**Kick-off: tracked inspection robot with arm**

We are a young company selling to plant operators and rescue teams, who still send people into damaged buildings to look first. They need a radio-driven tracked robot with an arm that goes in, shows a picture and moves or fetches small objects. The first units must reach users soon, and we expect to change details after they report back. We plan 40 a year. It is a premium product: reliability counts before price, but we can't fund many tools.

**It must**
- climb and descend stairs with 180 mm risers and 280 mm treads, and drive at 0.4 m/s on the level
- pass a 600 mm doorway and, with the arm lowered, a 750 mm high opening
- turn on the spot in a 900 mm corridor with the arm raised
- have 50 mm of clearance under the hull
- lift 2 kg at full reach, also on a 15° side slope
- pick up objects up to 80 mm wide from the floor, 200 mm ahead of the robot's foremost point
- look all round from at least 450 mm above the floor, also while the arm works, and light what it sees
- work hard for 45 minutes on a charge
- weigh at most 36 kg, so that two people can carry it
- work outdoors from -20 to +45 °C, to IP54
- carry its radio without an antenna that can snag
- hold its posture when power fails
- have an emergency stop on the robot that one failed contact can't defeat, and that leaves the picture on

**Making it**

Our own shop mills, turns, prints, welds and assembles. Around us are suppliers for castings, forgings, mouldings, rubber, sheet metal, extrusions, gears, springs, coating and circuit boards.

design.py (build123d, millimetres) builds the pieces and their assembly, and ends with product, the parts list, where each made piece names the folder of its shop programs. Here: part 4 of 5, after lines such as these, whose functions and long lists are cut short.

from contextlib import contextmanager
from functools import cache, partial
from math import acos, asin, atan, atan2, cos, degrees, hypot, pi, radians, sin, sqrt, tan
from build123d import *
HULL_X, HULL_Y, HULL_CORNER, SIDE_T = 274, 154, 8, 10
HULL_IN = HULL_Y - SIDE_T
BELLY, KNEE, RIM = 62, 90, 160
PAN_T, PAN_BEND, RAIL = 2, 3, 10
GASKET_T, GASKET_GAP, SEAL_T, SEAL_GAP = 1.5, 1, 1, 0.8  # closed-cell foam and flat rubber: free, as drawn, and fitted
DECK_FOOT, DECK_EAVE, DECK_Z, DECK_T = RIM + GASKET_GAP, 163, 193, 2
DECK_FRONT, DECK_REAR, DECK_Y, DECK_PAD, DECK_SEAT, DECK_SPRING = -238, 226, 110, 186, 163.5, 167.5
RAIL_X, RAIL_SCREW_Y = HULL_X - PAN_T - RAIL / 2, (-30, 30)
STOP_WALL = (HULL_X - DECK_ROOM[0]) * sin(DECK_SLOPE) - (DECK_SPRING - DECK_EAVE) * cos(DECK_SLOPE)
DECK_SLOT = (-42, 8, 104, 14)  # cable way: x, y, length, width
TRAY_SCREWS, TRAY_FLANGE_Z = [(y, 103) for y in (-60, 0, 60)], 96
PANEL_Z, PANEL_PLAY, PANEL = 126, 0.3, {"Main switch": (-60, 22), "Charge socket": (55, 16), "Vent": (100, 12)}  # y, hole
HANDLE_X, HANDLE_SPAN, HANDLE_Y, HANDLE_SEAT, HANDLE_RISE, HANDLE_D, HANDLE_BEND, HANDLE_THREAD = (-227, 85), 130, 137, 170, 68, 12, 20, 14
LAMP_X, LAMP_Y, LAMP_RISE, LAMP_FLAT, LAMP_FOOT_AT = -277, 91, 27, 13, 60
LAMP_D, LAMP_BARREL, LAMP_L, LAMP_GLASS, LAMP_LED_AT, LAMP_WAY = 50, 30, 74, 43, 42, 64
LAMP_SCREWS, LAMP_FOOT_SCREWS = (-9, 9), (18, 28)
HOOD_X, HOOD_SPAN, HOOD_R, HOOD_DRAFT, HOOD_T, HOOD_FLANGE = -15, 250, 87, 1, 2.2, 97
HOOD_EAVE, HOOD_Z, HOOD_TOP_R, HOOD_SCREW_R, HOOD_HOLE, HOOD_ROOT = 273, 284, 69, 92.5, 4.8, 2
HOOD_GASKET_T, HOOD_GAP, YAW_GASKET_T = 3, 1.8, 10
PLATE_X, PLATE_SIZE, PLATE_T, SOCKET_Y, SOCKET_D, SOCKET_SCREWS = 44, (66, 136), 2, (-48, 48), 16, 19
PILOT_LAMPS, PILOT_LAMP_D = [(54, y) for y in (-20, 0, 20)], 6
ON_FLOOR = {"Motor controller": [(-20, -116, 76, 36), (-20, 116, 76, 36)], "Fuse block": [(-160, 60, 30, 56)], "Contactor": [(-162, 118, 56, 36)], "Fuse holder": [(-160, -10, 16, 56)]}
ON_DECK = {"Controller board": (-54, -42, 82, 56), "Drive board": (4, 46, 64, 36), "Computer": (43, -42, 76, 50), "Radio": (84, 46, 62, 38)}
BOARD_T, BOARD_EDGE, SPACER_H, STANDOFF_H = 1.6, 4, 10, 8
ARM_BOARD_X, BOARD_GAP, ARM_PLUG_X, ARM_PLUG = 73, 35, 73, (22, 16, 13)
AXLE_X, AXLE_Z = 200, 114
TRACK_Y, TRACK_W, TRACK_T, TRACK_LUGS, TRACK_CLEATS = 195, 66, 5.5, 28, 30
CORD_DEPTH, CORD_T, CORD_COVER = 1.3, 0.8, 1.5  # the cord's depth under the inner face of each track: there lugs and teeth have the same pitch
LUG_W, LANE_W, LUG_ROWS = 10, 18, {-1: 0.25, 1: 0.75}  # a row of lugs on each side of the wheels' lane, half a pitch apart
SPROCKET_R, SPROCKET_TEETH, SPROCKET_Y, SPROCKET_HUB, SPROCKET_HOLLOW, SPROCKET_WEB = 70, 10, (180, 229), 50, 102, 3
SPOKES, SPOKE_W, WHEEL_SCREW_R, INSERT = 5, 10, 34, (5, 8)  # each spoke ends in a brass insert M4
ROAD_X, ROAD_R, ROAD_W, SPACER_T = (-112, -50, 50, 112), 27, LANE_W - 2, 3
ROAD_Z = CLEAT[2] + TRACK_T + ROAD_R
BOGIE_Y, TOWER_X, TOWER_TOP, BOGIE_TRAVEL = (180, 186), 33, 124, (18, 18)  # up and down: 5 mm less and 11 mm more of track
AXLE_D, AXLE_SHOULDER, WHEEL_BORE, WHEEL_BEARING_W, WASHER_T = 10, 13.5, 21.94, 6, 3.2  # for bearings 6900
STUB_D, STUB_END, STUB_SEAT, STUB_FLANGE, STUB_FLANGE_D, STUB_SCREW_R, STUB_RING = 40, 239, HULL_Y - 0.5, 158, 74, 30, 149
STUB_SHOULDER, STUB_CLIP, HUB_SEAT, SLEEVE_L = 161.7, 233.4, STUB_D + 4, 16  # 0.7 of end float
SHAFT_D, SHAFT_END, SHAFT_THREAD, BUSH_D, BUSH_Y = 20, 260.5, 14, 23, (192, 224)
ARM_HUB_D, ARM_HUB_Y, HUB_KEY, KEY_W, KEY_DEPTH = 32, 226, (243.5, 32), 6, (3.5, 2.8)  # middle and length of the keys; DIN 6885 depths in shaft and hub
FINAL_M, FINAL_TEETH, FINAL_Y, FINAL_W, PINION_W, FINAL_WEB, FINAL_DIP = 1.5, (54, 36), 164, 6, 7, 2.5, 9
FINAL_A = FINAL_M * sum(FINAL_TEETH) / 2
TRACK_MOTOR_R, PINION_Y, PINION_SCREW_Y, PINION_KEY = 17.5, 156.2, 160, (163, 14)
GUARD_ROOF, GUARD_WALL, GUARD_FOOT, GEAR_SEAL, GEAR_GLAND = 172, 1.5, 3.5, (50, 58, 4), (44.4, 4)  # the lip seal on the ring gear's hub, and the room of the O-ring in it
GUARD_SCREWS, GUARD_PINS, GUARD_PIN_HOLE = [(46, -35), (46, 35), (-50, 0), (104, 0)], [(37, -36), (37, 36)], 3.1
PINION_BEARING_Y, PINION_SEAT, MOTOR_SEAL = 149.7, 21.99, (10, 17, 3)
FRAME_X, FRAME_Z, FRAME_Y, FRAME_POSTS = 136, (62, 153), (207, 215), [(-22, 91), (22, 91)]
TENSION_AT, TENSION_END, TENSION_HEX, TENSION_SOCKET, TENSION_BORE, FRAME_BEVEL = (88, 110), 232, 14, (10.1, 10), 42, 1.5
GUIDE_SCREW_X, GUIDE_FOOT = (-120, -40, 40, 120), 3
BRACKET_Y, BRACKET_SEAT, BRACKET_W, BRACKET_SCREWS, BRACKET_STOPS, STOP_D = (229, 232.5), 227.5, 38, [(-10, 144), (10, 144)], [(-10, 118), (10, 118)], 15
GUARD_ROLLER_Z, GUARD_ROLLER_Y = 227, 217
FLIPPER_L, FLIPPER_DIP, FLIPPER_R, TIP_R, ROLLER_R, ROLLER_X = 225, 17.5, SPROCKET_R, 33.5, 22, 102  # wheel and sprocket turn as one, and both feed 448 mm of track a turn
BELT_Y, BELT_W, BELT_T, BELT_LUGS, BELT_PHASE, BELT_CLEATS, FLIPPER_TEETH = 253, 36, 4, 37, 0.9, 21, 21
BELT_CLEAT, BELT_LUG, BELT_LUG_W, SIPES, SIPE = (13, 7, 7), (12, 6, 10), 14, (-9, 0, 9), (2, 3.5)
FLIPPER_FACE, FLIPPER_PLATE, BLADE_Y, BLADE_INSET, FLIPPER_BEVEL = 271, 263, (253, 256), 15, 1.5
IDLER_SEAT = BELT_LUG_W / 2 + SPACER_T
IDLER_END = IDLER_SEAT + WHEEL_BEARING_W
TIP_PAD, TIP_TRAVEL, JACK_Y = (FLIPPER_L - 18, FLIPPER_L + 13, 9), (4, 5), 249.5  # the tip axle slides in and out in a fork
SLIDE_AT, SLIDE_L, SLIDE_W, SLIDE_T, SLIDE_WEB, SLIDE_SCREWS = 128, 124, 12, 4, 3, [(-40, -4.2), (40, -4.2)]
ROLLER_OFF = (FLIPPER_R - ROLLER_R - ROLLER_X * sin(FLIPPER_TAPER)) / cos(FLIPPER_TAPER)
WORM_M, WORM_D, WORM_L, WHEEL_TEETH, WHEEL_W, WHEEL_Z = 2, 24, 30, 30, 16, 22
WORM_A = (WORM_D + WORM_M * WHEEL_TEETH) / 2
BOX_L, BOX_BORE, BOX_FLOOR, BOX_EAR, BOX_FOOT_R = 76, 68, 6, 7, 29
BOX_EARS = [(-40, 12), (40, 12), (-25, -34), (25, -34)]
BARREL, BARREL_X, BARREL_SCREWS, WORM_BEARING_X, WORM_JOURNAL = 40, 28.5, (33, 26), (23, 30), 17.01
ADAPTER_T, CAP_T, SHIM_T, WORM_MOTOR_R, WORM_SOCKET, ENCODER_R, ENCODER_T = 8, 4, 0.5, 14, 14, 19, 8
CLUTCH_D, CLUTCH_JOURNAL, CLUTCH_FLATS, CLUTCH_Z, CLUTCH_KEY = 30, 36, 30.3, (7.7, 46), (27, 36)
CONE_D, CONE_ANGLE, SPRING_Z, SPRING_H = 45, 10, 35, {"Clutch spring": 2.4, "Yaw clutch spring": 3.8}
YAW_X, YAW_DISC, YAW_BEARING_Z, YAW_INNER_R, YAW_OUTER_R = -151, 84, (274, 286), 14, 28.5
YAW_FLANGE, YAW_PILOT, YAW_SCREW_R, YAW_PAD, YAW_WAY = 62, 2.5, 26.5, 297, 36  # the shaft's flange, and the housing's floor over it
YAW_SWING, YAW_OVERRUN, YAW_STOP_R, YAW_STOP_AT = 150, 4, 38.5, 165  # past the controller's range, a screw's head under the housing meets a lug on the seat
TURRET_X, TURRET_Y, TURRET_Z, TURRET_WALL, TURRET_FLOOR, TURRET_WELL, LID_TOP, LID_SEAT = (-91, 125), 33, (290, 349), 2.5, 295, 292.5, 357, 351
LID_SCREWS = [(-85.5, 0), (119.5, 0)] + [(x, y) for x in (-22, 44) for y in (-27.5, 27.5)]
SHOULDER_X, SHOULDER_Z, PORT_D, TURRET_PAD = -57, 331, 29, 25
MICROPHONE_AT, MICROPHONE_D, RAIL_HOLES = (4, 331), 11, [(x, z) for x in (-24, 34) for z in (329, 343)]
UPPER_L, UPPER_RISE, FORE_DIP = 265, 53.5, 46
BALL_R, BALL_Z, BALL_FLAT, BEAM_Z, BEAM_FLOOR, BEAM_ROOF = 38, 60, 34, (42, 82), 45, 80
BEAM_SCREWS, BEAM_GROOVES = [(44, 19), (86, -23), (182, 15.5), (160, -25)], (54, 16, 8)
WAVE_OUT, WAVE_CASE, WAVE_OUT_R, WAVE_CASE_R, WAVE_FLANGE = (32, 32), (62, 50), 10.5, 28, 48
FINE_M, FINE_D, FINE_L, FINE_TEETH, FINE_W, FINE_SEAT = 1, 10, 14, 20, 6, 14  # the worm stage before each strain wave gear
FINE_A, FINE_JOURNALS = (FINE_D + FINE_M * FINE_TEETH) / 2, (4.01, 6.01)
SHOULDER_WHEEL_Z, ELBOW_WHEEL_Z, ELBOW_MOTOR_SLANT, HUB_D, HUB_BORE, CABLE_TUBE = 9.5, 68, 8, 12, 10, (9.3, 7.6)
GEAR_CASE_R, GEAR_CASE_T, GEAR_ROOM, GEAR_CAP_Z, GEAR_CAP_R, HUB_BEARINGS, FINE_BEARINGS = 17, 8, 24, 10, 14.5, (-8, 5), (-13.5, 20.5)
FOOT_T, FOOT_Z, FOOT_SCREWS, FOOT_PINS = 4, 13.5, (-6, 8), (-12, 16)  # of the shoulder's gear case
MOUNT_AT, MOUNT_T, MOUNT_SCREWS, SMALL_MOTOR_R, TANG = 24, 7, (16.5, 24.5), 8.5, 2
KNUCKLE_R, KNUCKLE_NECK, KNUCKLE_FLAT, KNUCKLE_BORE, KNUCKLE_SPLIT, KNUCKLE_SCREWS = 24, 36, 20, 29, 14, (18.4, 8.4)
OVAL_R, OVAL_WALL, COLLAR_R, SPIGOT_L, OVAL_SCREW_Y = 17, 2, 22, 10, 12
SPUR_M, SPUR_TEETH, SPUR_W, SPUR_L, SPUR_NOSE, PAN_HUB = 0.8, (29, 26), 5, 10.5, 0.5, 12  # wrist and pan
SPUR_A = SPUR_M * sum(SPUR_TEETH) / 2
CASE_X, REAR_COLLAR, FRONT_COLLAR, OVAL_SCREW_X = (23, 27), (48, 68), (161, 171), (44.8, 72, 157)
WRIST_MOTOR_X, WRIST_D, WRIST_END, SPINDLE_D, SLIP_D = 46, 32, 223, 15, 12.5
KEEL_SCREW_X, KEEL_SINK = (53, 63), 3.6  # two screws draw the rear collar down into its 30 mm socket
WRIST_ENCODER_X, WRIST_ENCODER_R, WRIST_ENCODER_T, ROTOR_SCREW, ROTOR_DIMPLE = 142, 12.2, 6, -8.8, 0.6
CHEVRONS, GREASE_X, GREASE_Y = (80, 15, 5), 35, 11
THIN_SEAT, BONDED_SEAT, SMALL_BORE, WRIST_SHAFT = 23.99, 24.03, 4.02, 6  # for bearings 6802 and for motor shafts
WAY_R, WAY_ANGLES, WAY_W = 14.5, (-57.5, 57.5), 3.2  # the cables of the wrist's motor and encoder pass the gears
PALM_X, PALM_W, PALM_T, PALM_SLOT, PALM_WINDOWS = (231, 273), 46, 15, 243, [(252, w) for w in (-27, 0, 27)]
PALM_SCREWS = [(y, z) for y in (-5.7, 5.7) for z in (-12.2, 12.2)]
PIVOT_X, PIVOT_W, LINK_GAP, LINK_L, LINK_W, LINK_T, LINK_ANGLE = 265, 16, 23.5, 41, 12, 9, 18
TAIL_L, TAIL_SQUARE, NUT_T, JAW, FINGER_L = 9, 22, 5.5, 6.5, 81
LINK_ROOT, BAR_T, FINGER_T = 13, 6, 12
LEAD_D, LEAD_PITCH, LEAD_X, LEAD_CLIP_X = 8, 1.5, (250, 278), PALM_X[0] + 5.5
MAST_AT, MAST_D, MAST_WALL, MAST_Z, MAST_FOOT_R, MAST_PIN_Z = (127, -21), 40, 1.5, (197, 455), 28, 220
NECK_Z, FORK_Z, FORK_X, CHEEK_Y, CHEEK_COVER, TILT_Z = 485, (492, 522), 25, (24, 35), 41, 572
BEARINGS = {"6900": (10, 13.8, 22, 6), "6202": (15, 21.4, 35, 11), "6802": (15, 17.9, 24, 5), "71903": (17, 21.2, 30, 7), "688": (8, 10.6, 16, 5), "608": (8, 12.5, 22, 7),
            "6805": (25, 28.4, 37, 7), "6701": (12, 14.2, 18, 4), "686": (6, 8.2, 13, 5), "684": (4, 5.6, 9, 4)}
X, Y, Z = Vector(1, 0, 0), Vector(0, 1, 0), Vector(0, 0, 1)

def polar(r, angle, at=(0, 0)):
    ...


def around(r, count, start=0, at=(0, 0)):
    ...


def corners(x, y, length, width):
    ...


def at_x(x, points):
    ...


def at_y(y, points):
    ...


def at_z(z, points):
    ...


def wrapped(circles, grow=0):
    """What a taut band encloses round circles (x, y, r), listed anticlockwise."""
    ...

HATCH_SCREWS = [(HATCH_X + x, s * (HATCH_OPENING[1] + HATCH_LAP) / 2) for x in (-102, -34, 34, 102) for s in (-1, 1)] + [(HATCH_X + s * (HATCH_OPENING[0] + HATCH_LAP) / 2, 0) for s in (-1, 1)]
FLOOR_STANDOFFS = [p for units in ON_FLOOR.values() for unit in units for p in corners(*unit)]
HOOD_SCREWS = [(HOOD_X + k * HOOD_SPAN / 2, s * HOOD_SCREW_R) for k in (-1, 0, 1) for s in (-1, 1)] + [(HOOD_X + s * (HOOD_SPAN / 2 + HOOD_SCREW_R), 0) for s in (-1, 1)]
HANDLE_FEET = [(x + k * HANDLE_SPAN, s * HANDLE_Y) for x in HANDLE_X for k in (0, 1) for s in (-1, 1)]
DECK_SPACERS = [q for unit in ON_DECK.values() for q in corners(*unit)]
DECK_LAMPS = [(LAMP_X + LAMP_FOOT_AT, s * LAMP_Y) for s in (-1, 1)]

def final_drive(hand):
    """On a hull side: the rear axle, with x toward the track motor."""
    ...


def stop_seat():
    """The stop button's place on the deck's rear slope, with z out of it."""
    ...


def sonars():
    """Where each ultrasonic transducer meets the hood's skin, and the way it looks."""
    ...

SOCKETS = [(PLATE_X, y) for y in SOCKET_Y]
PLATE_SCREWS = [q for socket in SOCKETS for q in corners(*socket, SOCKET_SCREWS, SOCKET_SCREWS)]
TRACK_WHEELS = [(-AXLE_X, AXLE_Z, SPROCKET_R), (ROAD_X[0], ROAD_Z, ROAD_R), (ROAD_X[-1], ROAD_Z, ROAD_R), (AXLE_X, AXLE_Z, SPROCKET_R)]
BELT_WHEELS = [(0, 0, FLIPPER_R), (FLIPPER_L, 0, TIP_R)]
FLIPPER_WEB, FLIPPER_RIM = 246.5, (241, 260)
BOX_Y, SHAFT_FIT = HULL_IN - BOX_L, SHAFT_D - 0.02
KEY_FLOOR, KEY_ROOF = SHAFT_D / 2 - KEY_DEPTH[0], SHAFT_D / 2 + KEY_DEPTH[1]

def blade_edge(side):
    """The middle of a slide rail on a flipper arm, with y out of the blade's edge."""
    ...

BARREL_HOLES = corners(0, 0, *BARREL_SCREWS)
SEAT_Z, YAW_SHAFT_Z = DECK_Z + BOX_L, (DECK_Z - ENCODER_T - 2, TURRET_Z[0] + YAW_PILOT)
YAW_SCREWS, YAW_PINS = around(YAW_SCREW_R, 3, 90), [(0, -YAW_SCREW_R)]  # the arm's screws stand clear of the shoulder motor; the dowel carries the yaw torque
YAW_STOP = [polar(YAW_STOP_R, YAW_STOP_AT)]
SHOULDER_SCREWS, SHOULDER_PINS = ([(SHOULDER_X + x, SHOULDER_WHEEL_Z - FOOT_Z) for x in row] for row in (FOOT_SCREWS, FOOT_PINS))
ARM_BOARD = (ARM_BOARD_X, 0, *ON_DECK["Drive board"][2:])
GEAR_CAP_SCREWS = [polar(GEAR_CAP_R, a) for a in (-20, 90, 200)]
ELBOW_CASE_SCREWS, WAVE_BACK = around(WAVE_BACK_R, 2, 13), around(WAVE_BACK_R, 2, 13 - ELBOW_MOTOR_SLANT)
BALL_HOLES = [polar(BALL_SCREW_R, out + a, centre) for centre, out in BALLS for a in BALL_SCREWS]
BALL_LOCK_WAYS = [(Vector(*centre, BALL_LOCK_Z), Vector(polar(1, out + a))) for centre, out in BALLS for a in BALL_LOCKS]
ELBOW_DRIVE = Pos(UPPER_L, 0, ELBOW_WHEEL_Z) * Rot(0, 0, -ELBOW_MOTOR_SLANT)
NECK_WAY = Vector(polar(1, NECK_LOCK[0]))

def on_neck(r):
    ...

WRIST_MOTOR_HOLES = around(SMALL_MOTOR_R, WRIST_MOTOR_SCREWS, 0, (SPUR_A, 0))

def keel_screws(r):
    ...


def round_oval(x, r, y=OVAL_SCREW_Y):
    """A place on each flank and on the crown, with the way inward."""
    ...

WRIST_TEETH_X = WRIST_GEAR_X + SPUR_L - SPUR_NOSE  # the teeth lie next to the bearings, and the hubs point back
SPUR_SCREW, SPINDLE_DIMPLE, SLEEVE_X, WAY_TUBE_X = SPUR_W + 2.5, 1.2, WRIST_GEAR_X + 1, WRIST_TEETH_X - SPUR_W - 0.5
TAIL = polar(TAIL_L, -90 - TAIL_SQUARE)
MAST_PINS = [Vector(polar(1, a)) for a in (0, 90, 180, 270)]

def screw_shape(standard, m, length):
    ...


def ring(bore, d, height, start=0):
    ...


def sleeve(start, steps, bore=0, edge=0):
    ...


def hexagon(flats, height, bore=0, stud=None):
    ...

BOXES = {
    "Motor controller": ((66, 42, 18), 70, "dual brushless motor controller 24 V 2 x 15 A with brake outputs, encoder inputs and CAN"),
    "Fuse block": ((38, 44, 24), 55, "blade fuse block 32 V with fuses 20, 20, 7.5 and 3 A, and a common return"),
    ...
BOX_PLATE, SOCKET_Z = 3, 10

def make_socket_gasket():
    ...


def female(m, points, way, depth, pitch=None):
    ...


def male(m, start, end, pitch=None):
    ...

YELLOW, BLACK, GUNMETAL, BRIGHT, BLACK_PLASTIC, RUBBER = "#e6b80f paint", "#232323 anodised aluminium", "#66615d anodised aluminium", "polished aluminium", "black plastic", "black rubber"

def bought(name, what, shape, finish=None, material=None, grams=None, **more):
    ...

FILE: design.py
bought("Socket gasket", f"flange gasket 25 x 25 x {SEAL_T} EPDM, for a socket of 16 mm", make_socket_gasket, RUBBER, "rubber EPDM")

# Units that a nut holds in a wall: hole, head (diameter, height), length inside, finish, grams, what it is
PANEL_UNITS = {
    "Stop button": (22, [(29, 8), (38, 22)], 36, "red plastic", 40, "latching emergency stop button 22 mm, IP67, 2 NC, 24 V 3 A"),
    "Main switch": (22, [(30, 4), (24, 7)], 36, BLACK_PLASTIC, 50, "main switch 22 mm with a key that is drawn when it is on or off, IP67, 32 V 50 A"),
    "Charge socket": (16, [(21, 9)], 18, BLACK_PLASTIC, 15, "charging socket 16 mm with cap, IP67, 30 V 10 A"),
    "Vent": (12, [(17, 6)], 10, BLACK_PLASTIC, 3, "membrane vent M12, IP67"),
    "Service socket": (12, [(17, 2), (12, 5.5)], 9, "blackened steel", 10, "service socket M12 with cap, CAN, IP67"),
}
for name, (d, head, inside, finish, grams, what) in PANEL_UNITS.items():
    bought(name, what, partial(sleeve, -inside, [(d, 0), *head], 0, 0.6), finish, None, grams, threads=male(d, 0, -inside, 1))
    bought(f"Panel seal {d}", f"flat seal {d} x {d + 5} x {SEAL_T} EPDM", partial(ring, d, d + 5, SEAL_T), RUBBER, "rubber EPDM")
    bought(f"Panel nut M{d}", f"panel nut M{d} x 1", partial(hexagon, d + 4, 3, d), "nickel", "brass C360", threads=female(d, [(0, 0, 0)], Z, 3, 1))


# ---------------------------------------------------------------- putting it together
PLACES, BODIES, JOINS, JOINTS, COUPLES, DRIVES, LOOPS = {}, {"frame": []}, [], [], [], [], []
STEPS, ON = [[]], ["frame"]
SCREWS = {"Screw": "ISO4762", "Button screw": "ISO7380", "Countersunk screw": "ISO10642", "Set screw": "ISO4026"}
WORLD = Location()


def frame(origin, z, x=None):
    return Plane(origin, x_dir=x, z_dir=z).location


def spot(place, point=(0, 0, 0)):
    return [round(v, 4) for v in (place * Pos(*point)).position]


def heading(place, way=Z):
    return [round(v, 6) for v in (place * Pos(*way)).position - place.position]


def copy(piece, place, body=None):
    PLACES.setdefault(piece, []).append(place)
    BODIES.setdefault(body or ON[-1], []).append(name := f"{piece}-{len(PLACES[piece])}")
    return name


def step(names, place, way, travel=None, **how):
    """way: where it comes from, or a list of moves, in the coordinates of place."""
    route = {} if way is None else {"path": [heading(place, move) for move in way]} if isinstance(way, list) else {"from": heading(place, way), "travel": travel}
    STEPS[-1].append({"put": names, **route, **how})


def join(a, b, kind):
    JOINS.append([a, b, kind])


def fit(piece, place, way=Z, travel=30, to=None, by="press", body=None, **how):
    step([name := copy(piece, place, body)], place, way, travel, **how)
    if to:
        join(name, to, by)
    return name


def unit(parts, place, way=Z, travel=30):
    """A bought unit: parts are (piece, body) or (piece, body, turn about its axis)."""
    step(names := [copy(piece, place * Rot(0, 0, sum(turn)), body) for piece, body, *turn in parts], place, way, travel)
    return names


def bearing(size, place, way, inner_body, outer_body, shaft=None, housing=None):
    # Sealed on both sides. Balls and seals aren't drawn, and pressed seats (k5, N7) stand within 0.01 of the nominal size
    rings = unit([(f"Bearing {size} inner ring", inner_body), (f"Bearing {size} outer ring", outer_body)], place, way)
    for race, carrier in zip(rings, (shaft, housing)):
        if carrier:
            join(race, carrier, "press")
    return rings


def screws(m, length, place, points, way, kind="Screw", body=None, travel=0, grade="", path=None):
    """Screws that bear at points and go in along way: A2-70, unless a grade is given. Those that don't come precoated get a drop of thread lock, which also seals their holes."""
    finish = "blackened steel" if grade else "stainless steel" if m > 4 and kind != "Screw" else "#2b2b2b stainless steel"
    piece = f"{kind} M{m}x{length}{grade}" + " with thread lock" * (kind == "Button screw" and m in (3, 6) and length > 5)
    bought(piece, f"{SCREWS[kind]} M{m}x{length}{grade}", partial(screw_shape, SCREWS[kind], m, length), finish)
    step([copy(piece, place * frame(q, -Vector(way)), body) for q in points], place, path or -Vector(way), travel or length + 3)


def set_screw(m, length, place, z, r, body=None):
    screws(m, length, place, [(r + length, 0, z)], -X, "Set screw", body)


@contextmanager
def on(body):
    ON.append(body)
    yield
    ON.pop()


@contextmanager
def bench(name, place, way, travel=None):
    """What is built aside, and then put in as one."""
    STEPS.append([])
    yield
    steps = STEPS.pop()
    STEPS[-1].append({"group": name, "steps": steps})
    step(["@" + name], place, way, travel)


def hinge(name, parent, place, span=None, moves=None, **more):
    JOINTS.append({"name": name, "type": "hinge", "on": parent, "moves": moves or name, "at": spot(place), "axis": heading(place), **({"range": span} if span else {}), **more})


def couple(follows, drive, between, **how):
    COUPLES.append({"follows": follows, "drive": drive, "between": between, **how})


def drive(joint, by, rated, peak, speed, **more):
    DRIVES.append({"joint": joint, "by": list(by), "rated": rated, "peak": peak, "speed": speed, **more})


def across(place):
    """The same point, with its axis to the robot's right."""
    return frame(place.position, Y)


SIDES = {"left": frame((0, 0, 0), -Y, X), "right": frame((0, 0, 0), Y, -X)}
HANDS, WORM_SIDE = {"left": 1, "right": -1}, {"front": "left", "rear": "right"}
YAW, HOOD = Pos(YAW_X, 0, 0), Pos(0, 0, HOOD_GAP)
UPPER = frame((YAW_X + SHOULDER_X, 0, SHOULDER_Z), Y, -X) * Rot(0, 0, UPPER_RISE)
FORE = UPPER * Pos(UPPER_L, 0, 0) * Rot(0, 0, -UPPER_RISE - FORE_DIP)
MAST = Pos(*MAST_AT, 0)
CAMERA = MAST * Pos(0, 0, TILT_Z)


def axle(side, end):
    return SIDES[side] * Pos(HANDS[side] * (AXLE_X if end == "rear" else -AXLE_X), AXLE_Z)


def flipper_place(side, end):
    return axle(side, end) * Rot(0, 0, 180 + FLIPPER_DIP if WORM_SIDE[end] == side else -FLIPPER_DIP)


def panel_unit(name, place, wall):
    """place is on the wall's outside."""
    d, _, inside, *_ = PANEL_UNITS[name]
    fit(f"Panel seal {d}", place)
    fit(name, place * Pos(0, 0, SEAL_GAP), Z, 45)
    fit(f"Panel nut M{d}", place * Pos(0, 0, -wall - 3), -Z, inside)


def build_hull():
    pan = fit("Hull pan", WORLD, None)
    walls = {side: fit(f"Hull side {side}", place, to=pan, by="weld") for side, place in SIDES.items()}  # TIG, watertight; the rim is dressed flush
    for s in (-1, 1):
        rail = fit("Hull rail", Pos(s * RAIL_X, 0, RIM - RAIL / 2), to=pan, by="weld")
        for wall in walls.values():
            join(rail, wall, "weld")
    for place in [Pos(*q, BELLY + PAN_T) for q in HATCH_SCREWS] + [frame(q, X) for q in at_x(PAN_T - HULL_X, TRAY_SCREWS)]:
        fit("Clinch nut", place, to=pan)
    for q in FLOOR_STANDOFFS:
        fit("Standoff", Pos(*q, BELLY), -Z, to=pan)
    for name, (y, _) in PANEL.items():
        panel_unit(name, frame((HULL_X, y, PANEL_Z), X), PAN_T)
    for name, units in ON_FLOOR.items():
        for x, y, *pitch in units:
            fit(name, Pos(x, y, BELLY + STANDOFF_H), Z, 120)
            screws(3, 8, WORLD, at_z(BELLY + STANDOFF_H + BOX_PLATE, corners(x, y, *pitch)), -Z)
    return walls


def sprocket_turn(x):
    """How far the sprocket at x is turned, so that its inner row of gaps takes the track's lugs."""
    rim = wrapped(TRACK_WHEELS, CORD_DEPTH).face().outer_wire()
    lug = max((rim @ ((k + LUG_ROWS[-1]) / TRACK_LUGS) - Vector(x, AXLE_Z) for k in range(TRACK_LUGS)), key=lambda v: v.X * x)
    return degrees(atan2(lug.Y, lug.X))


def build_track_motor(side, wall):
    place, body, hand = SIDES[side] * final_drive(HANDS[side]) * Pos(FINAL_A, 0), f"{side} track motor", HANDS[side]
    mesh = (180 - (sprocket_turn(hand * AXLE_X) - 90 - hand * (90 + FINAL_DIP)) * FINAL_TEETH[0]) % 360 / FINAL_TEETH[1]
    fit("Motor seal", place * Pos(0, 0, PINION_BEARING_Y - MOTOR_SEAL[2] - 0.2), to=wall)
    race, _ = bearing("6900", place * Pos(0, 0, PINION_BEARING_Y), Z, body, "frame", None, wall)  # pressed in while an anvil can stand behind the bare wall
    motor = unit([("Track motor", "frame", 45), ("Track motor shaft", body, mesh)], place * Pos(0, 0, HULL_IN), [Z * -28, Vector(heading(place.inverse(), Z)) * 120])
    screws(4, 16, place, at_z(HULL_Y, around(TRACK_MOTOR_R, 4, 45)), -Z, "Countersunk screw")
    join(motor[1], race, "glue")  # anaerobic retaining compound of medium strength keeps the ring from creeping, and lets the motor be drawn
    fit("Pinion key", place * Rot(0, 0, mesh) * Pos(3.2, 0, PINION_KEY[0]), X, 8, to=motor[1], body=body)
    pinion = fit("Track pinion", place * Rot(0, 0, mesh), body=body)
    set_screw(3, 4, place * Rot(0, 0, mesh), PINION_SCREW_Y, 6.2, body)
    hinge(body, "frame", across(place * Pos(0, 0, HULL_IN)))
    drive(f"{side} track", motor, 7.5, 20, 360, brake=True)  # the controller is limited to 7.5 A, which is 14 N m in the gearhead
    return pinion


def build_worm_drive(place, joint, body, motor, spring, key_turn, hand=1):
    """The box with clutch, wheel, worm, motor and encoder, packed with polyglycol worm grease. Gives the motor's two parts and the encoder's rotor."""
    rotor = joint + " worm"
    along = place * frame((0, WORM_A, WHEEL_Z), X, -Y)
    ends = [place * frame((s * BARREL_X, WORM_A, WHEEL_Z), X * s, Z) for s in (-1, 1)]
    box = fit("Worm box", place, None)
    fit("Box bush", place * Pos(0, 0, BOX_FLOOR), Z, BOX_L, to=box)
    with on(body), bench(joint + " clutch", place, Z, BOX_L):  # one body: the wheel slips on the hub only in a fall
        fit("Clutch hub", place * Rot(0, 0, key_turn), None)
        wheel = fit("Worm wheel", place * Pos(0, 0, WHEEL_Z) * Rot(0, 0, 90), Z, 40)
        fit("Clutch plate", place * Rot(0, 0, key_turn))
        fit(spring, place * Pos(0, 0, SPRING_Z))
        fit("Clutch nut", place * Pos(0, 0, SPRING_Z + SPRING_H[spring]))
    worm = fit("Worm", along, Z, 65, body=rotor, lead=pi * WORM_M, at=spot(along))
    bearing("71903", along * Pos(0, 0, -WORM_BEARING_X[1]), -Z, rotor, "frame", worm)
    bearing("71903", along * Pos(0, 0, WORM_BEARING_X[0]), Z, rotor, "frame", worm)
    fit("Worm shim", ends[0])  # peeled until the worm has no end play, and still turns freely
    fit("Worm cap", ends[0] * Pos(0, 0, SHIM_T))
    screws(3, 10, ends[0], at_z(SHIM_T + CAP_T, BARREL_HOLES), -Z)
    with bench(joint + " motor", ends[1], Z, 30):
        fit("Motor adapter", ends[1], None)
        parts = unit([(motor, "frame"), (motor + " shaft", rotor, 90)], ends[1] * Pos(0, 0, ADAPTER_T) * Rot(180, 0, 0), [Z * -30])
        screws(3, 8, ends[1], at_z(5, around(WORM_MOTOR_R, 4)), Z)
    screws(3, 12, ends[1], at_z(ADAPTER_T, BARREL_HOLES), -Z)
    _, magnet = unit([("Ring encoder", "frame"), ("Ring encoder rotor", body)], place, -Z)
    screws(3, 12, place, at_z(-ENCODER_T, around(ENCODER_R, 2)), Z)
    hinge(rotor, "frame", along)
    couple(rotor, joint, [worm, wheel], ratio=hand * WHEEL_TEETH)
    return parts, magnet

def build_flipper_drive(end):
    side, body = WORM_SIDE[end], f"{end} flippers"
    place, turn = axle(side, end) * Pos(0, 0, BOX_Y), flipper_place(side, end)
    with bench(body + " drive", WORLD, Z, 130):
        motor, magnet = build_worm_drive(place, body, body, "Flipper motor", "Clutch spring", 180 + FLIPPER_DIP, -HANDS[side])
        screws(5, 5, place, at_z(0.5, around(BOX_FOOT_R, 4, 45)), Z, "Set screw")  # these plug the foot's holes, on thread sealant; the box is greased through them
    screws(5, 16, place, at_z(BOX_L - BOX_EAR, BOX_EARS), Z, travel=BOX_L + 15)
    with on(body):
        with bench(body + " shaft", turn, Z, 440):
            shaft = fit("Cross shaft", turn, None, to=magnet, by="glue")
            fit("Clutch key", turn * Pos(KEY_FLOOR, 0, BOX_Y + CLUTCH_KEY[0]), X, to=shaft)
        fit("Clutch spacer", place, Z, 160)
    hinge(body, "frame", across(axle(side, end)))  # all round; the controller keeps both pairs from folding inward at once
    drive(body, motor, 60, 80, 27, brake=True)  # 0.19 N m x 33 x 30, a third of it after the losses
    return shaft


def build_stub_axle(side, end):
    place = axle(side, end)
    with bench(f"{side} {end} stub axle", place, Z, 130):
        stub = fit("Stub axle", place, None)
        fit("Shaft bush", place * Pos(0, 0, BUSH_Y[1]), Z, 40, to=stub)
        fit("Shaft bush", place * Pos(0, 0, BUSH_Y[0]) * Rot(180, 0, 0), Z, 70, to=stub)
        fit("Shaft seal", place * Pos(0, 0, HULL_IN + 0.5), -Z, to=stub)
        fit("O-ring", place * Pos(0, 0, STUB_RING), -Z)
    screws(5, 12, place, at_z(STUB_FLANGE, around(STUB_SCREW_R, 6, 30)), -Z, "Countersunk screw")


def sprocket_place(side, end):
    return axle(side, end) * Rot(0, 0, sprocket_turn(HANDS[side] * (AXLE_X if end == "rear" else -AXLE_X)))


def sprocket_body(side, end):
    return f"{side} track" if end == "rear" else f"{side} front sprocket"


def build_final_drive(side, wall, pinion):
    hub, place, body = sprocket_place(side, "rear"), SIDES[side] * final_drive(HANDS[side]), sprocket_body(side, "rear")
    with on(body):
        with bench(f"{side} ring gear", hub, Z, 110):
            gear = fit("Ring gear", hub, None)
            fit("Sprocket bush", hub * Pos(0, 0, FINAL_Y) * Rot(180, 0, 0), to=gear)
        fit("Gear O-ring", hub * Pos(0, 0, SPROCKET_Y[0] - GEAR_GLAND[1] / 2), Z, 90)
    with bench(f"{side} gear guard", place, Z, 120):
        guard = fit("Gear guard", place, None)
        for q in GUARD_PINS:
            fit("Dowel 3x8", place * Pos(*q, HULL_Y + GUARD_FOOT - 8), -Z, to=guard)
        fit("Gear seal", place * Pos(0, 0, GUARD_ROOF), -Z, to=guard)
        fit("Guard gasket", place * Pos(0, 0, HULL_Y + GASKET_GAP - GASKET_T), -Z, to=guard, by="glue")
    screws(3, 8, place, at_z(HULL_Y + GUARD_FOOT, GUARD_SCREWS), -Z)
    couple(f"{side} track motor", body, [pinion, gear], ratio=-FINAL_TEETH[0] / FINAL_TEETH[1])
    return gear


def build_sprocket(side, end):
    body, place, (inner, outer) = sprocket_body(side, end), sprocket_place(side, end), SPROCKET_Y
    with on(body), bench(f"{side} {end} wheel", place, Z, 100):
        sprocket = fit("Sprocket", place, None)
        fit("Sprocket bush", place * Pos(0, 0, outer), to=sprocket)
        fit("Sprocket sleeve", place * Pos(0, 0, inner), -Z, to=sprocket)
        for q in around(WHEEL_SCREW_R, SPOKES):
            fit("Insert M4", place * Pos(*q, outer), to=sprocket)
    hinge(body, "frame", across(place * Pos(0, 0, TRACK_Y)))
    return sprocket


def build_flipper_wheel(side, end):
    """Of its five places between the spokes, it stands in the one whose gaps take the track's lugs."""
    rim = wrapped(BELT_WHEELS, CORD_DEPTH).face().outer_wire()
    lug = flipper_place(side, end) * Pos(min((rim @ ((k + BELT_PHASE) / BELT_LUGS) for k in range(BELT_LUGS)), key=lambda v: v.X))
    in_step = lambda place: cos(FLIPPER_TEETH * atan2(*spot(place.inverse() * lug)[1::-1]))
    place = max((sprocket_place(side, end) * Rot(0, 0, 360 * k / SPOKES) for k in range(SPOKES)), key=in_step)
    with on(sprocket_body(side, end)):
        wheel = fit("Flipper wheel", place, Z, 50)
        step([copy("Washer M4", place * Pos(*q, FLIPPER_WEB)) for q in around(WHEEL_SCREW_R, SPOKES)], place, Z, 20)
        screws(4, 25, place, at_z(FLIPPER_WEB + 0.8, around(WHEEL_SCREW_R, SPOKES)), -Z)
    return wheel


def end_screw(place):
    fit("End washer M5", place)
    screws(5, 12, place, [(0, 0, WASHER_T)], -Z, "Countersunk screw")


def build_bogie(side):
    """Gives each road wheel by its joint."""
    wheels, outer = {}, SPACER_T / 2 + WHEEL_BEARING_W
    with bench(f"{side} bogie", SIDES[side], [Y * BOGIE_TRAVEL[0], Z * 60]):
        beam = fit("Bogie beam", SIDES[side], None)
        for number, x in enumerate(ROAD_X, 1):
            hub, joint = SIDES[side] * Pos(x, ROAD_Z, TRACK_Y), f"{side} road wheel {number}"
            with bench(joint, hub, Z, 30):
                wheels[joint] = fit("Road wheel", hub, None, body=joint)
                bearing("6900", hub * Pos(0, 0, -outer), -Z, "frame", joint, beam, wheels[joint])
                fit("Bearing spacer", hub * Pos(0, 0, -SPACER_T / 2))
                bearing("6900", hub * Pos(0, 0, SPACER_T / 2), Z, "frame", joint, beam, wheels[joint])
            end_screw(hub * Pos(0, 0, outer))
            hinge(joint, "frame", across(hub))
    return wheels


def lay_band(piece, place):
    """An endless track is laid round wheels that leave it slack."""
    cord = fit(piece + " cord", place, None, in_place="wound")
    return fit(piece, place, None, to=cord, by="overmould", in_place="wound")


def build_main_track(side, gear):
    """The slack track slides on to the stub axles with its two sprockets. The bogie goes in over the lugs at the top of its travel, and is let down."""
    place = SIDES[side]
    fit("Bogie block", place, Z, 60)
    fit("Sprocket spacer", axle(side, "front"), Z, 110)
    with bench(f"{side} running gear", place, Z, 100):
        front, rear = (build_sprocket(side, end) for end in WORM_SIDE)
        track = lay_band("Main track", place * Pos(0, 0, TRACK_Y))
    join(gear, rear, "press")  # the dogs are a push fit, and so have no backlash
    for end in WORM_SIDE:
        fit("Thrust washer", axle(side, end) * Pos(0, 0, STUB_CLIP - 2), Z, 40)
        fit("Circlip", axle(side, end) * Pos(0, 0, STUB_CLIP + 0.05), Z, 40)
    for joint, wheel in {f"{side} front sprocket": front, **build_bogie(side)}.items():
        couple(joint, f"{side} track", [wheel, rear], belt=track)


def build_side_frame(side):
    place, roller = SIDES[side], f"{side} guard roller"
    with bench(f"{side} tensioner", place, Z, 90):  # lever and bogie move only while the track is tensioned, and stand here as set
        fit("Tension shaft", tension := place * Pos(*TENSION_AT), None)
        fit("Tension lever", tension, -Z, 45)
        set_screw(3, 4, tension * Rot(0, 0, -90), sum(BOGIE_Y) / 2, TENSION_HEX / 2 - 0.03)
    for q in FRAME_POSTS:
        fit("Frame post", place * Pos(*q), Z, 60)
    with bench(f"{side} side frame", place, Z, 60):
        fit("Side frame", place, None)
        fit("Top guide", place * Pos(0, FRAME_Z[1]), Y)
        screws(4, 10, place, [(x, FRAME_Z[1] + GUIDE_FOOT, sum(FRAME_Y) / 2) for x in GUIDE_SCREW_X], -Y)
    screws(8, 70, place, at_z(FRAME_Y[1], FRAME_POSTS), -Z)
    fit("Tension washer", place * Pos(*TENSION_AT, FRAME_Y[1]))
    fit("Tension nut", place * Pos(*TENSION_AT, FRAME_Y[1] + 3))
    for q in BRACKET_STOPS:
        fit("Bracket stop", place * Pos(*q))
    with bench(roller, place, Z, 40):
        bracket = fit("Roller bracket", place, None)
        bearing("6202", place * Pos(0, GUARD_ROLLER_Z, GUARD_ROLLER_Y), -Z, "frame", roller, bracket)
        fit("Wide washer M6", place * Pos(0, GUARD_ROLLER_Z, GUARD_ROLLER_Y - 2), -Z)
        screws(6, 12, place, [(0, GUARD_ROLLER_Z, GUARD_ROLLER_Y - 2)], Z, "Button screw")
    screws(5, 20, place, at_z(BRACKET_SEAT, BRACKET_SCREWS + BRACKET_STOPS), -Z)
    hinge(roller, "frame", across(place * Pos(0, GUARD_ROLLER_Z, GUARD_ROLLER_Y + 5)))


def build_idler(piece, hub, joint, pin):
    with bench(joint, hub, Z, 30):
        wheel = fit(piece, hub, None, body=joint)
        bearing("6900", hub * Pos(0, 0, IDLER_SEAT), Z, ON[-1], joint, pin, wheel)
    end_screw(hub * Pos(0, 0, IDLER_END))
    hinge(joint, ON[-1], across(hub * Pos(0, 0, IDLER_SEAT + WHEEL_BEARING_W / 2)))
    return joint, wheel


def build_flipper(side, end, shaft):
    place, name, wheel = flipper_place(side, end), f"{side} {end}", build_flipper_wheel(side, end)
    outer = place * Pos(FLIPPER_L, 0, BELT_Y)
    inner = outer * Rot(180, 0, 0)
    with on(f"{end} flippers"):
        for turn in (0, 180):
            fit("Flipper key", place * Rot(0, 0, turn) * Pos(KEY_FLOOR, 0, HUB_KEY[0]), [X * 3.7, Z * 40], to=shaft)
        with bench(name + " flipper", place, Z, 50):
            arm = fit(f"Flipper arm {side}", place, None)
            for edge in (place * blade_edge(s) for s in (-1, 1)):
                fit("Slide rail", edge, Y)
                screws(3, 6, edge, at_z(BLADE_Y[0] - SLIDE_WEB, SLIDE_SCREWS), Z)
            with bench(name + " tip axle", place, X, 40):
                pin = fit("Tip axle", outer, None)
                idlers = [build_idler("Tip wheel", inner, name + " inner tip", pin)]
                fit("Bearing spacer", inner * Pos(0, 0, BELT_LUG_W / 2), -Z)
            screws(4, 16, place, [(FLIPPER_L - AXLE_D / 2 - 16, 0, JACK_Y)], X, "Set screw", path=[X * -40, Z * -30])
        fit("Hub washer M6", place * Pos(0, 0, FLIPPER_PLATE))
        screws(6, 12, place, [(0, 0, FLIPPER_PLATE + 2)], -Z, "Button screw")
        belt = lay_band("Flipper track", place * Pos(0, 0, BELT_Y))  # over the flipper wheel first, then sideways on to the inner tip wheel, with the axle slid in
        fit("Bearing spacer", outer * Pos(0, 0, BELT_LUG_W / 2))
        idlers.append(build_idler("Tip wheel", outer, name + " outer tip", pin))
        idlers.append(build_idler("Flipper roller", place * Pos(ROLLER_X, HANDS[side] * ROLLER_OFF, BELT_Y), name + " roller", arm))
    for joint, idle in idlers:
        couple(joint, sprocket_body(side, end), [idle, wheel], belt=belt)


def build_lamp(name, place, way=Z):
    """place is the middle of its foot; it shines toward -x."""
    rim = place * Pos(-LAMP_FOOT_AT, 0, LAMP_RISE)
    with bench(name, place, way, 40):
        body = fit("Lamp body", rim, None)
        fit("Lamp LED", rim * frame((LAMP_LED_AT, 0, 0), -X), Z, 50, to=body, by="glue")
        fit("Lamp glass", rim * frame((5, 0, 0), -X), to=body, by="glue")
        fit("Lamp foot", place, -Z)
        screws(3, 12, place, [(x, 0, 6.5) for x in LAMP_SCREWS], Z)


def stack(place, holes, base, boards):
    """Boards, each (piece, spacer's height, thickness), one over the other on hexagon spacers."""
    for piece, gap, thickness in boards:
        step([copy(f"Spacer M3x{gap}", place * Pos(*q, base)) for q in corners(*holes)], place, Z, 70)
        fit(piece, place * Pos(*holes[:2], base + gap), Z, 70)
        base += gap + thickness
    screws(3, 8 if thickness > 2 else 6, place, at_z(base, corners(*holes)), -Z)


def build_deck():
    place, (low, high) = YAW * Pos(0, 0, DECK_Z), YAW_BEARING_Z
    deck = fit("Deck", WORLD, None)
    fit("Deck gasket", Pos(0, 0, DECK_FOOT - GASKET_T), -Z, to=deck, by="glue")
    fit("Slot grommet", Pos(*DECK_SLOT[:2], DECK_Z), to=deck, by="glue")
    for hole, q in ((20, MAST_AT), *[(7, lamp) for lamp in DECK_LAMPS]):
        fit(f"Grommet {hole}", frame((*q, DECK_PAD), -Z), to=deck)
    panel_unit("Stop button", stop_seat().location, STOP_WALL)
    for s in (-1, 1):
        for x in HANDLE_X:
            fit("Handle", Pos(x, s * HANDLE_Y, HANDLE_SEAT))
    screws(6, 20, WORLD, at_z(DECK_FOOT, HANDLE_FEET), Z)
    for side, lamp in zip(SIDES, DECK_LAMPS):
        build_lamp(side + " spotlight", Pos(*lamp, DECK_Z))
        screws(3, 10, WORLD, at_z(DECK_PAD, corners(*lamp, *LAMP_FOOT_SCREWS)), Z)
    with bench("yaw drive", WORLD, Z, 60):
        motor, magnet = build_worm_drive(place, "yaw", "turret", "Yaw motor", "Yaw clutch spring", 0)
        with bench("yaw shaft", WORLD, Z, 110):
            fit("Yaw seat", YAW, None)
            unit([("Yaw bearing outer ring", "frame"), ("Yaw bearing inner ring", "turret")], YAW * Pos(0, 0, low))
            screws(3, 14, YAW, at_z(high - 3.3, around(YAW_OUTER_R, 6)), -Z, grade=" 12.9")
            with on("turret"):
                shaft = fit("Yaw shaft", YAW, Z, 110, to=magnet, by="glue")
                screws(3, 14, YAW, at_z(YAW_SHAFT_Z[1] - 3.2, around(YAW_INNER_R, 6)), -Z, grade=" 12.9")
                for q in YAW_PINS:
                    fit("Dowel 4x8", YAW * Pos(*q, YAW_SHAFT_Z[1] - 4.5), to=shaft)
                fit("Clutch spacer", place, -Z, 100)
                fit("Clutch key", place * Pos(KEY_FLOOR, 0, CLUTCH_KEY[0]), X, to=shaft)
        screws(5, 14, place, at_z(BOX_L - BOX_EAR, BOX_EARS), Z)
        for z, way in zip(YAW_SHAFT_Z, (-Z, Z)):
            fit("Grommet 10", YAW * frame((0, 0, z), way), to=shaft, body="turret")
    screws(5, 12, YAW, at_z(DECK_PAD, around(BOX_FOOT_R, 4, 45)), Z)
    for name, holes in ON_DECK.items():
        stack(WORLD, holes, DECK_Z, [(name, SPACER_H, BOX_PLATE if name in BOXES else BOARD_T)] + [(name, BOARD_GAP, BOARD_T)] * (name == "Drive board"))
    with bench("mast", WORLD, Z, 60):
        fit("Mast foot", MAST, None)
        fit("Mast tube", MAST, Z, 50)
        for way in MAST_PINS:
            screws(5, 5, MAST, [Z * MAST_PIN_Z + way * (MAST_D / 2 + 5)], -way, "Set screw")
    screws(4, 10, MAST, at_z(MAST_Z[0], around(MAST_FOOT_R, 4, 45)), -Z)
    hinge("yaw", "frame", YAW * Pos(0, 0, (low + high) / 2), [-YAW_SWING, YAW_SWING], "turret")
    drive("yaw", motor, 10, 25, 30, brake=True)


def build_hood():
    fit("Hood gasket", Pos(0, 0, DECK_Z + (HOOD_GAP - HOOD_GASKET_T) / 2), Z, 280, to="Deck-1", by="glue")  # the screws' shoulders set its squeeze
    ledge, roof = SEAT_Z + 8, HOOD_Z + HOOD_GAP - HOOD_T
    fit("Yaw gasket", YAW * Pos(0, 0, (ledge + roof - YAW_GASKET_T) / 2), to="Yaw seat-1", by="glue")  # seat and hood squeeze it by a third
    with bench("hood", WORLD, Z, 280):
        hood = fit("Hood", HOOD, None)
        for place, way in sonars():
            fit("Ultrasonic sensor", HOOD * frame(place, way), to=hood, by="glue")
        plate = fit("Top plate", HOOD * Pos(0, 0, HOOD_Z), to=hood, by="glue")
        for socket in SOCKETS:
            for piece in ("Socket gasket", "Flange socket"):
                fit(piece, HOOD * Pos(*socket, HOOD_Z - HOOD_T - SEAL_GAP), -Z, 110)
        screws(2.5, 10, HOOD, at_z(HOOD_Z + PLATE_T, PLATE_SCREWS), -Z, "Button screw")  # with a nylon patch, like the hood screws: thread lock would crack the ASA
        for q in PILOT_LAMPS:
            fit("Pilot lamp", HOOD * Pos(*q, HOOD_Z + PLATE_T), to=plate, by="glue")
    step([copy("Hood screw", HOOD * Pos(*q, DECK_Z + HOOD_T)) for q in HOOD_SCREWS], WORLD, Z, 12)
    fit("Mast O-ring", HOOD * MAST * Pos(0, 0, HOOD_Z + 1.3), Z, 190)
    fit("Mast flange", HOOD * MAST * Pos(0, 0, HOOD_Z), Z, 190, to=hood, by="glue")


def build_wave_gear(place, case_body, output_body, joint, turn, slot_turn):
    parts = unit([("Wave gear case", case_body), ("Wave gear output", output_body, turn), ("Wave generator", joint + " input", slot_turn)], place, Z, 50)
    screws(3, 14, place, at_z(BALL_Z - 3.2, around(WAVE_CASE_R, 8)), -Z, grade=" 12.9")
    return parts


def build_joint_motor(joint, place, hand, way, wave, ratio):
    """The gear case with wheel, worm and motor that turns a wave generator. ratio is 101 where the strain wave gear's case turns, and -100 where its output does."""
    rotor, slow, link, name = joint + " motor", joint + " input", ON[-1], joint.capitalize()
    along, facing = place * frame((0, -FINE_A, 0), X * hand, Y), place * Rot(0, 0, -90)
    mount = along * Pos(0, 0, MOUNT_AT)
    with bench(joint + " gear", place, way, 70):
        case = fit(name + " gear case", place, None)
        far, _ = bearing("684", along * Pos(0, 0, FINE_BEARINGS[0]), [Z * 45], rotor, link, None, case)
        with bench(joint + " wheel", place, Z, 30):
            hub = fit("Joint hub", facing, None, body=slow)
            wheel = fit("Joint wheel", facing, -Z, to=hub, body=slow)
            bearing("6701", place * Pos(0, 0, HUB_BEARINGS[0]), -Z, slow, link, hub, case)
            bearing("6701", place * Pos(0, 0, HUB_BEARINGS[1]), Z, slow, link, hub)
        fit("Gear case cap", place)
        screws(2, 6, place, at_z(GEAR_CAP_Z, GEAR_CAP_SCREWS), -Z)
        worm = fit("Joint worm", along, Z, 45, to=far, body=rotor, lead=pi * FINE_M, at=spot(along))
        bearing("686", along * Pos(0, 0, FINE_BEARINGS[1]), Z, rotor, link, worm)
        with bench(rotor, mount, Z, 20):
            fit("Motor mount", mount, None)
            motor = unit([(name + " motor", link), (name + " motor shaft", rotor)], mount * Pos(0, 0, MOUNT_T) * Rot(180, 0, 0), -Z)
            screws(2, 8, mount, at_z(3, around(SMALL_MOTOR_R, 2)), Z)
        screws(3, 12, mount, [(x, 0, MOUNT_T) for x in MOUNT_SCREWS], -Z)
    hinge(slow, link, across(place))
    hinge(rotor, link, along)
    couple(slow, joint, [wave[2], wave[0 if ratio > 0 else 1]], ratio=ratio, unit=True)
    couple(rotor, slow, [worm, wheel], ratio=FINE_TEETH)
    return motor


def build_upper_arm():
    axis, elbow = (SHOULDER_X, SHOULDER_Z), UPPER * Pos(UPPER_L, 0, 0)
    with on("turret"), bench("shoulder housing", YAW, Z, 30):
        housing = fit("Shoulder housing", YAW, None)  # its seats for the shaft and the stop screw are masked when it is coated
        screws(4, 10, YAW, at_z(TURRET_Z[0], YAW_STOP), Z, grade=" 12.9")
    with on("upper arm"), bench("upper arm", UPPER, Z, 40):
        fit("Upper arm", UPPER, None)
        low = build_wave_gear(UPPER, "upper arm", "turret", "shoulder", -UPPER_RISE, 90 - UPPER_RISE)
        high = build_wave_gear(elbow, "upper arm", "forearm", "elbow", -UPPER_RISE - FORE_DIP, 90 - ELBOW_MOTOR_SLANT)
        for centre, way in BALL_LOCK_WAYS:
            screws(4, 5, UPPER, [centre + way * (WAVE_CASE[0] / 2 + 5)], -way, "Set screw")
        drive("elbow", build_joint_motor("elbow", UPPER * ELBOW_DRIVE, -1, Z, high, -100), 12, 30, 30, brake=True)
        screws(3, 25, UPPER * ELBOW_DRIVE, at_z(GEAR_CASE_T, ELBOW_CASE_SCREWS), -Z)
    with on("turret"):
        screws(4, 14, YAW, at_y(TURRET_PAD, around(WAVE_OUT_R, 6, 0, axis)), Y, grade=" 12.9")
        for q in SHOULDER_PINS:
            fit("Dowel 3x8", YAW * Pos(*q, TURRET_Z[0] + 0.5), Z, 70, to=housing)
        motor = build_joint_motor("shoulder", YAW * frame((SHOULDER_X, SHOULDER_WHEEL_Z, SHOULDER_Z), -Y, X), 1, Y, low, 101)
        screws(3, 8, YAW, at_z(TURRET_FLOOR + FOOT_T, SHOULDER_SCREWS), -Z, travel=70)
        drive("shoulder", motor, 26, 37, 20, brake=True)  # motor, worm and gear give 32; the peak is the strain wave gear's
    with on("upper arm"):
        fit("Shoulder cable tube", UPPER, Z, 70)
        screws(3, 8, UPPER, at_z(BALL_Z + 2.4, WAVE_BACK), -Z)
        fit("Upper arm cover", UPPER)
        screws(3, 10, UPPER, at_z(BALL_Z + 5, BALL_HOLES), -Z)
        screws(3, 20, UPPER, at_z(BEAM_Z[0] + 4, BEAM_SCREWS), Z)
    with on("turret"):
        screws(4, 10, YAW, at_z(YAW_PAD, YAW_SCREWS), -Z, travel=70, grade=" 12.9")
        port = YAW * frame((SHOULDER_X, -TURRET_Y, SHOULDER_Z), -Y)
        with bench("port plug", port, Z, 30):
            fit("Port plug", port, None, to=housing)
            panel_unit("Service socket", port * Pos(0, 0, -6), 2)
        fit("Microphone", YAW * frame((MICROPHONE_AT[0], 6 - TURRET_Y, MICROPHONE_AT[1]), -Y), to=housing, by="glue")
        fit("Arm plug", YAW * Pos(ARM_PLUG_X, 2, TURRET_WELL), Z, 70, to=housing, by="glue")
        with bench("shoulder lid", YAW, Z, 30):
            lid = fit("Shoulder lid", YAW, None)
            fit("Thermal pad", YAW * Pos(ARM_BOARD_X, 0, TURRET_Z[1]), -Z, to=lid, by="glue")
            fit("Drive board", YAW * frame((ARM_BOARD_X, 0, TURRET_Z[1]), -Z, X))
            screws(3, 6, YAW, at_z(TURRET_Z[1] - BOARD_T, corners(*ARM_BOARD)), Z)
        screws(3, 8, YAW, at_z(LID_SEAT, LID_SCREWS), -Z)
    hinge("shoulder", "turret", UPPER * Pos(0, 0, BEAM_Z[0]), [-85, 125], "upper arm")  # over a spotlight or a front handle the controller stops it at -75; over the hood and the rear handles it keeps the whole arm 292 mm up
    hinge("elbow", "upper arm", elbow * Pos(0, 0, BEAM_Z[0]), [-55, 215], "forearm")


def along_forearm(x, y=0, toward=Y):
    return FORE * frame((x, y, 0), X, toward)

def build_forearm():
    back = REAR_COLLAR[0] - SPIGOT_L

    def side_screws(x):
        for place, way in round_oval(x, OVAL_R)[:2 + (x > REAR_COLLAR[1])]:
            screws(3, 5 if way == -Y else 6, FORE, [place], way, "Button screw")

    knuckle = fit("Knuckle", FORE, -Z)
    screws(4, 25, FORE, at_z(KNUCKLE_SPLIT, around(WAVE_OUT_R, 6)), Z, grade=" 12.9")
    screws(4, 5, FORE, [on_neck(WAVE_OUT_R + 7)], -NECK_WAY, "Set screw")
    fit("Elbow cable tube", FORE, -Z, 95, to=knuckle, by="glue")
    case = fit("Wrist gear case", FORE, X)
    screws(3, 10, FORE, at_x(CASE_X[1] - 3.2, corners(0, 0, *KNUCKLE_SCREWS)), -X)
    for place, way in round_oval(GREASE_X, OVAL_R - 0.1, GREASE_Y):
        screws(3, 3, FORE, [place], way, "Set screw")
    screws(5, 5, FORE, [(1 - KNUCKLE_R, 0, 0)], X, "Set screw")
    stator, rotor = unit([("Slip ring", "forearm"), ("Slip ring rotor", "hand")], along_forearm(CASE_X[1]), Z, 45)
    join(stator, case, "glue")
    with bench("knuckle dome", FORE, -Z, 30):
        dome = fit("Knuckle dome", FORE, None)
        join(fit("Dome O-ring", FORE * Pos(0, 0, 2.3 - KNUCKLE_SPLIT), to=dome), knuckle, "press")
    with bench("forearm", FORE, X, 40):
        collar = fit("Rear collar", FORE, None)
        rear, _ = bearing("6802", along_forearm(back), -Z, "hand", "forearm", None, collar)
        fit("Pinion bush", along_forearm(back, SPUR_A), -Z, to=collar)  # it centres the motor, and takes the pinion's side load off the gearhead
        for angle in WAY_ANGLES:
            fit("Guide tube", along_forearm(WAY_TUBE_X) * Pos(*polar(WAY_R, angle)), -Z, to=collar, by="glue")
        motor = unit([("Wrist motor", "forearm"), ("Wrist motor shaft", "wrist motor")], along_forearm(WRIST_MOTOR_X, SPUR_A) * Rot(180, 0, 0), -Z, 60)
        screws(3, 8, FORE, at_x(back + 3.5, WRIST_MOTOR_HOLES), X)
        pinion = fit("Wrist pinion", small := along_forearm(WRIST_TEETH_X, SPUR_A) * Rot(180, 0, 0), body="wrist motor")
        set_screw(3, 4, small, SPUR_SCREW, WRIST_SHAFT / 2 - 0.5, "wrist motor")
        fit("Forearm shroud", FORE, X, 70)
        side_screws(OVAL_SCREW_X[1])
        with bench("wrist spindle", FORE, X, 150):
            spindle = fit("Wrist spindle", FORE, None, body="hand")
            _, race = bearing("6805", along_forearm(FRONT_COLLAR[1] - BEARINGS["6805"][3]), [Z * -160], "hand", "forearm", spindle)
            fit("Front collar", FORE, -X, 160, to=race, by="glue")  # slides over the bearing on retaining compound, so that no press force goes through the balls
            unit([("Wrist encoder", "forearm"), ("Wrist encoder rotor", "hand")], sensor := along_forearm(WRIST_ENCODER_X, 0, -Y), -Z, 125)
            screws(2, 10, sensor, at_z(-WRIST_ENCODER_T, around(WRIST_ENCODER_R, 2, 90)), Z)
            set_screw(3, 3, sensor, ROTOR_SCREW, SPINDLE_D / 2 - ROTOR_DIMPLE, "hand")
            driver = fit("Drive sleeve", along_forearm(SLEEVE_X), -Z, to=spindle, by="glue", body="hand")
        side_screws(OVAL_SCREW_X[2])
        gear = fit("Spindle gear", large := along_forearm(WRIST_TEETH_X, 0, -Y) * Rot(180, 0, 0), body="hand")
        set_screw(3, 4, large, SPUR_SCREW, SPINDLE_D / 2 - SPINDLE_DIMPLE, "hand")
    screws(4, 10, FORE, keel_screws(COLLAR_R - KEEL_SINK), Y, grade=" 12.9")
    side_screws(OVAL_SCREW_X[0])
    join(rear, spindle, "press")
    join(rotor, driver, "press")  # the soft sleeve turns the slip ring, and slides off it when the wrist is opened
    hinge("wrist", "forearm", along_forearm(FRONT_COLLAR[0]), moves="hand")
    hinge("wrist motor", "forearm", along_forearm(WRIST_MOTOR_X, SPUR_A))
    couple("wrist motor", "wrist", [pinion, gear], ratio=-SPUR_TEETH[0] / SPUR_TEETH[1])
    drive("wrist", motor, 3, 4.5, 60)


def nut_at(angle):
    return PIVOT_X + TAIL_L * sin(radians(angle - TAIL_SQUARE))


LINK_RANGE = (degrees(asin((JAW - PIVOT_W) / LINK_L)), degrees(acos(LINK_W / LINK_GAP)))  # the jaws meet; the links meet
GRIP_RANGE = [round(nut_at(angle) - nut_at(LINK_ANGLE), 3) for angle in LINK_RANGE]


def build_gripper():
    with bench("grip drive", FORE, X, 60):
        motor = unit([("Grip motor", "hand"), ("Grip motor shaft", "grip screw")], along_forearm(WRIST_END), None)
        screw = fit("Lead screw", FORE, X, body="grip screw")
        set_screw(3, 3, along_forearm(WRIST_END), 3.7, 1.5, "grip screw")
        fit("Grip motor plate", FORE, X, 70)
        screws(2, 8, FORE, at_x(PALM_X[0] - 4, around(SMALL_MOTOR_R, 2)), -X)
        bearing("608", along_forearm(PALM_X[0] - 1.5), Z, "grip screw", "hand", screw)
        fit("Retaining ring", along_forearm(LEAD_CLIP_X), -X, 15, body="grip screw")
    fit("Palm", FORE, X, 60)
    screws(3, 20, FORE, at_x(PALM_SLOT - 4.5, PALM_SCREWS), -X)
    nut = fit("Grip nut", FORE * Pos(nut_at(LINK_ANGLE), 0, 0), X, body="grip nut")
    JOINTS.append({"name": "grip", "type": "slide", "on": "hand", "moves": "grip nut", "at": spot(FORE, (PIVOT_X, 0, 0)), "axis": heading(FORE, X), "range": GRIP_RANGE})
    hinge("grip screw", "hand", along_forearm(PALM_X[0]))
    couple("grip screw", "grip", [screw, nut], ratio=-360 / LEAD_PITCH)
    drive("grip", motor, 550, 800, 2.5, brake=True)
    for side, turn in (("right", 0), ("left", 180)):
        half, swing = FORE * Rot(turn, 0, 0) * Pos(PIVOT_X, 0, PIVOT_W), Rot(0, -LINK_ANGLE, 0)
        roots = [half, half * Pos(0, 0, LINK_GAP)]
        tips = [root * swing * Pos(LINK_L, 0, 0) for root in roots]
        pins = [frame(place.position, heading(FORE, Y)) for place in roots + tips]
        inner, outer, finger = (f"{side} {name}" for name in ("inner link", "outer link", "finger"))
        with on(inner), bench(inner, half, Z, 60):
            link = fit("Inner link", half * swing, None)
            fit("Tail pin", half * swing * frame((TAIL[0], -LINK_T, TAIL[1]), Y), to=link)
        fit("Outer link", roots[1] * swing, X, body=outer)
        step([copy("Pivot screw", pin * Pos(0, 0, PALM_T)) for pin in pins[:2]], FORE, Y, 35)
        fit(f"Finger {side}", frame(tips[0].position, heading(FORE), heading(FORE, X)), X, body=finger)
        step([copy("Finger screw", pin * Pos(0, 0, FINGER_T), finger) for pin in pins[2:]], FORE, Y, 35)
        hinge(inner, "hand", pins[0])
        hinge(outer, "hand", pins[1])
        hinge(finger, inner, pins[2])
        LOOPS.append({"between": [outer, finger], "at": spot(pins[3]), "axis": heading(pins[3])})
        LOOPS.append({"type": "slot", "between": ["grip nut", inner], "at": spot(half * swing, (TAIL[0], 0, TAIL[1])), "axis": heading(pins[0]), "along": heading(FORE)})
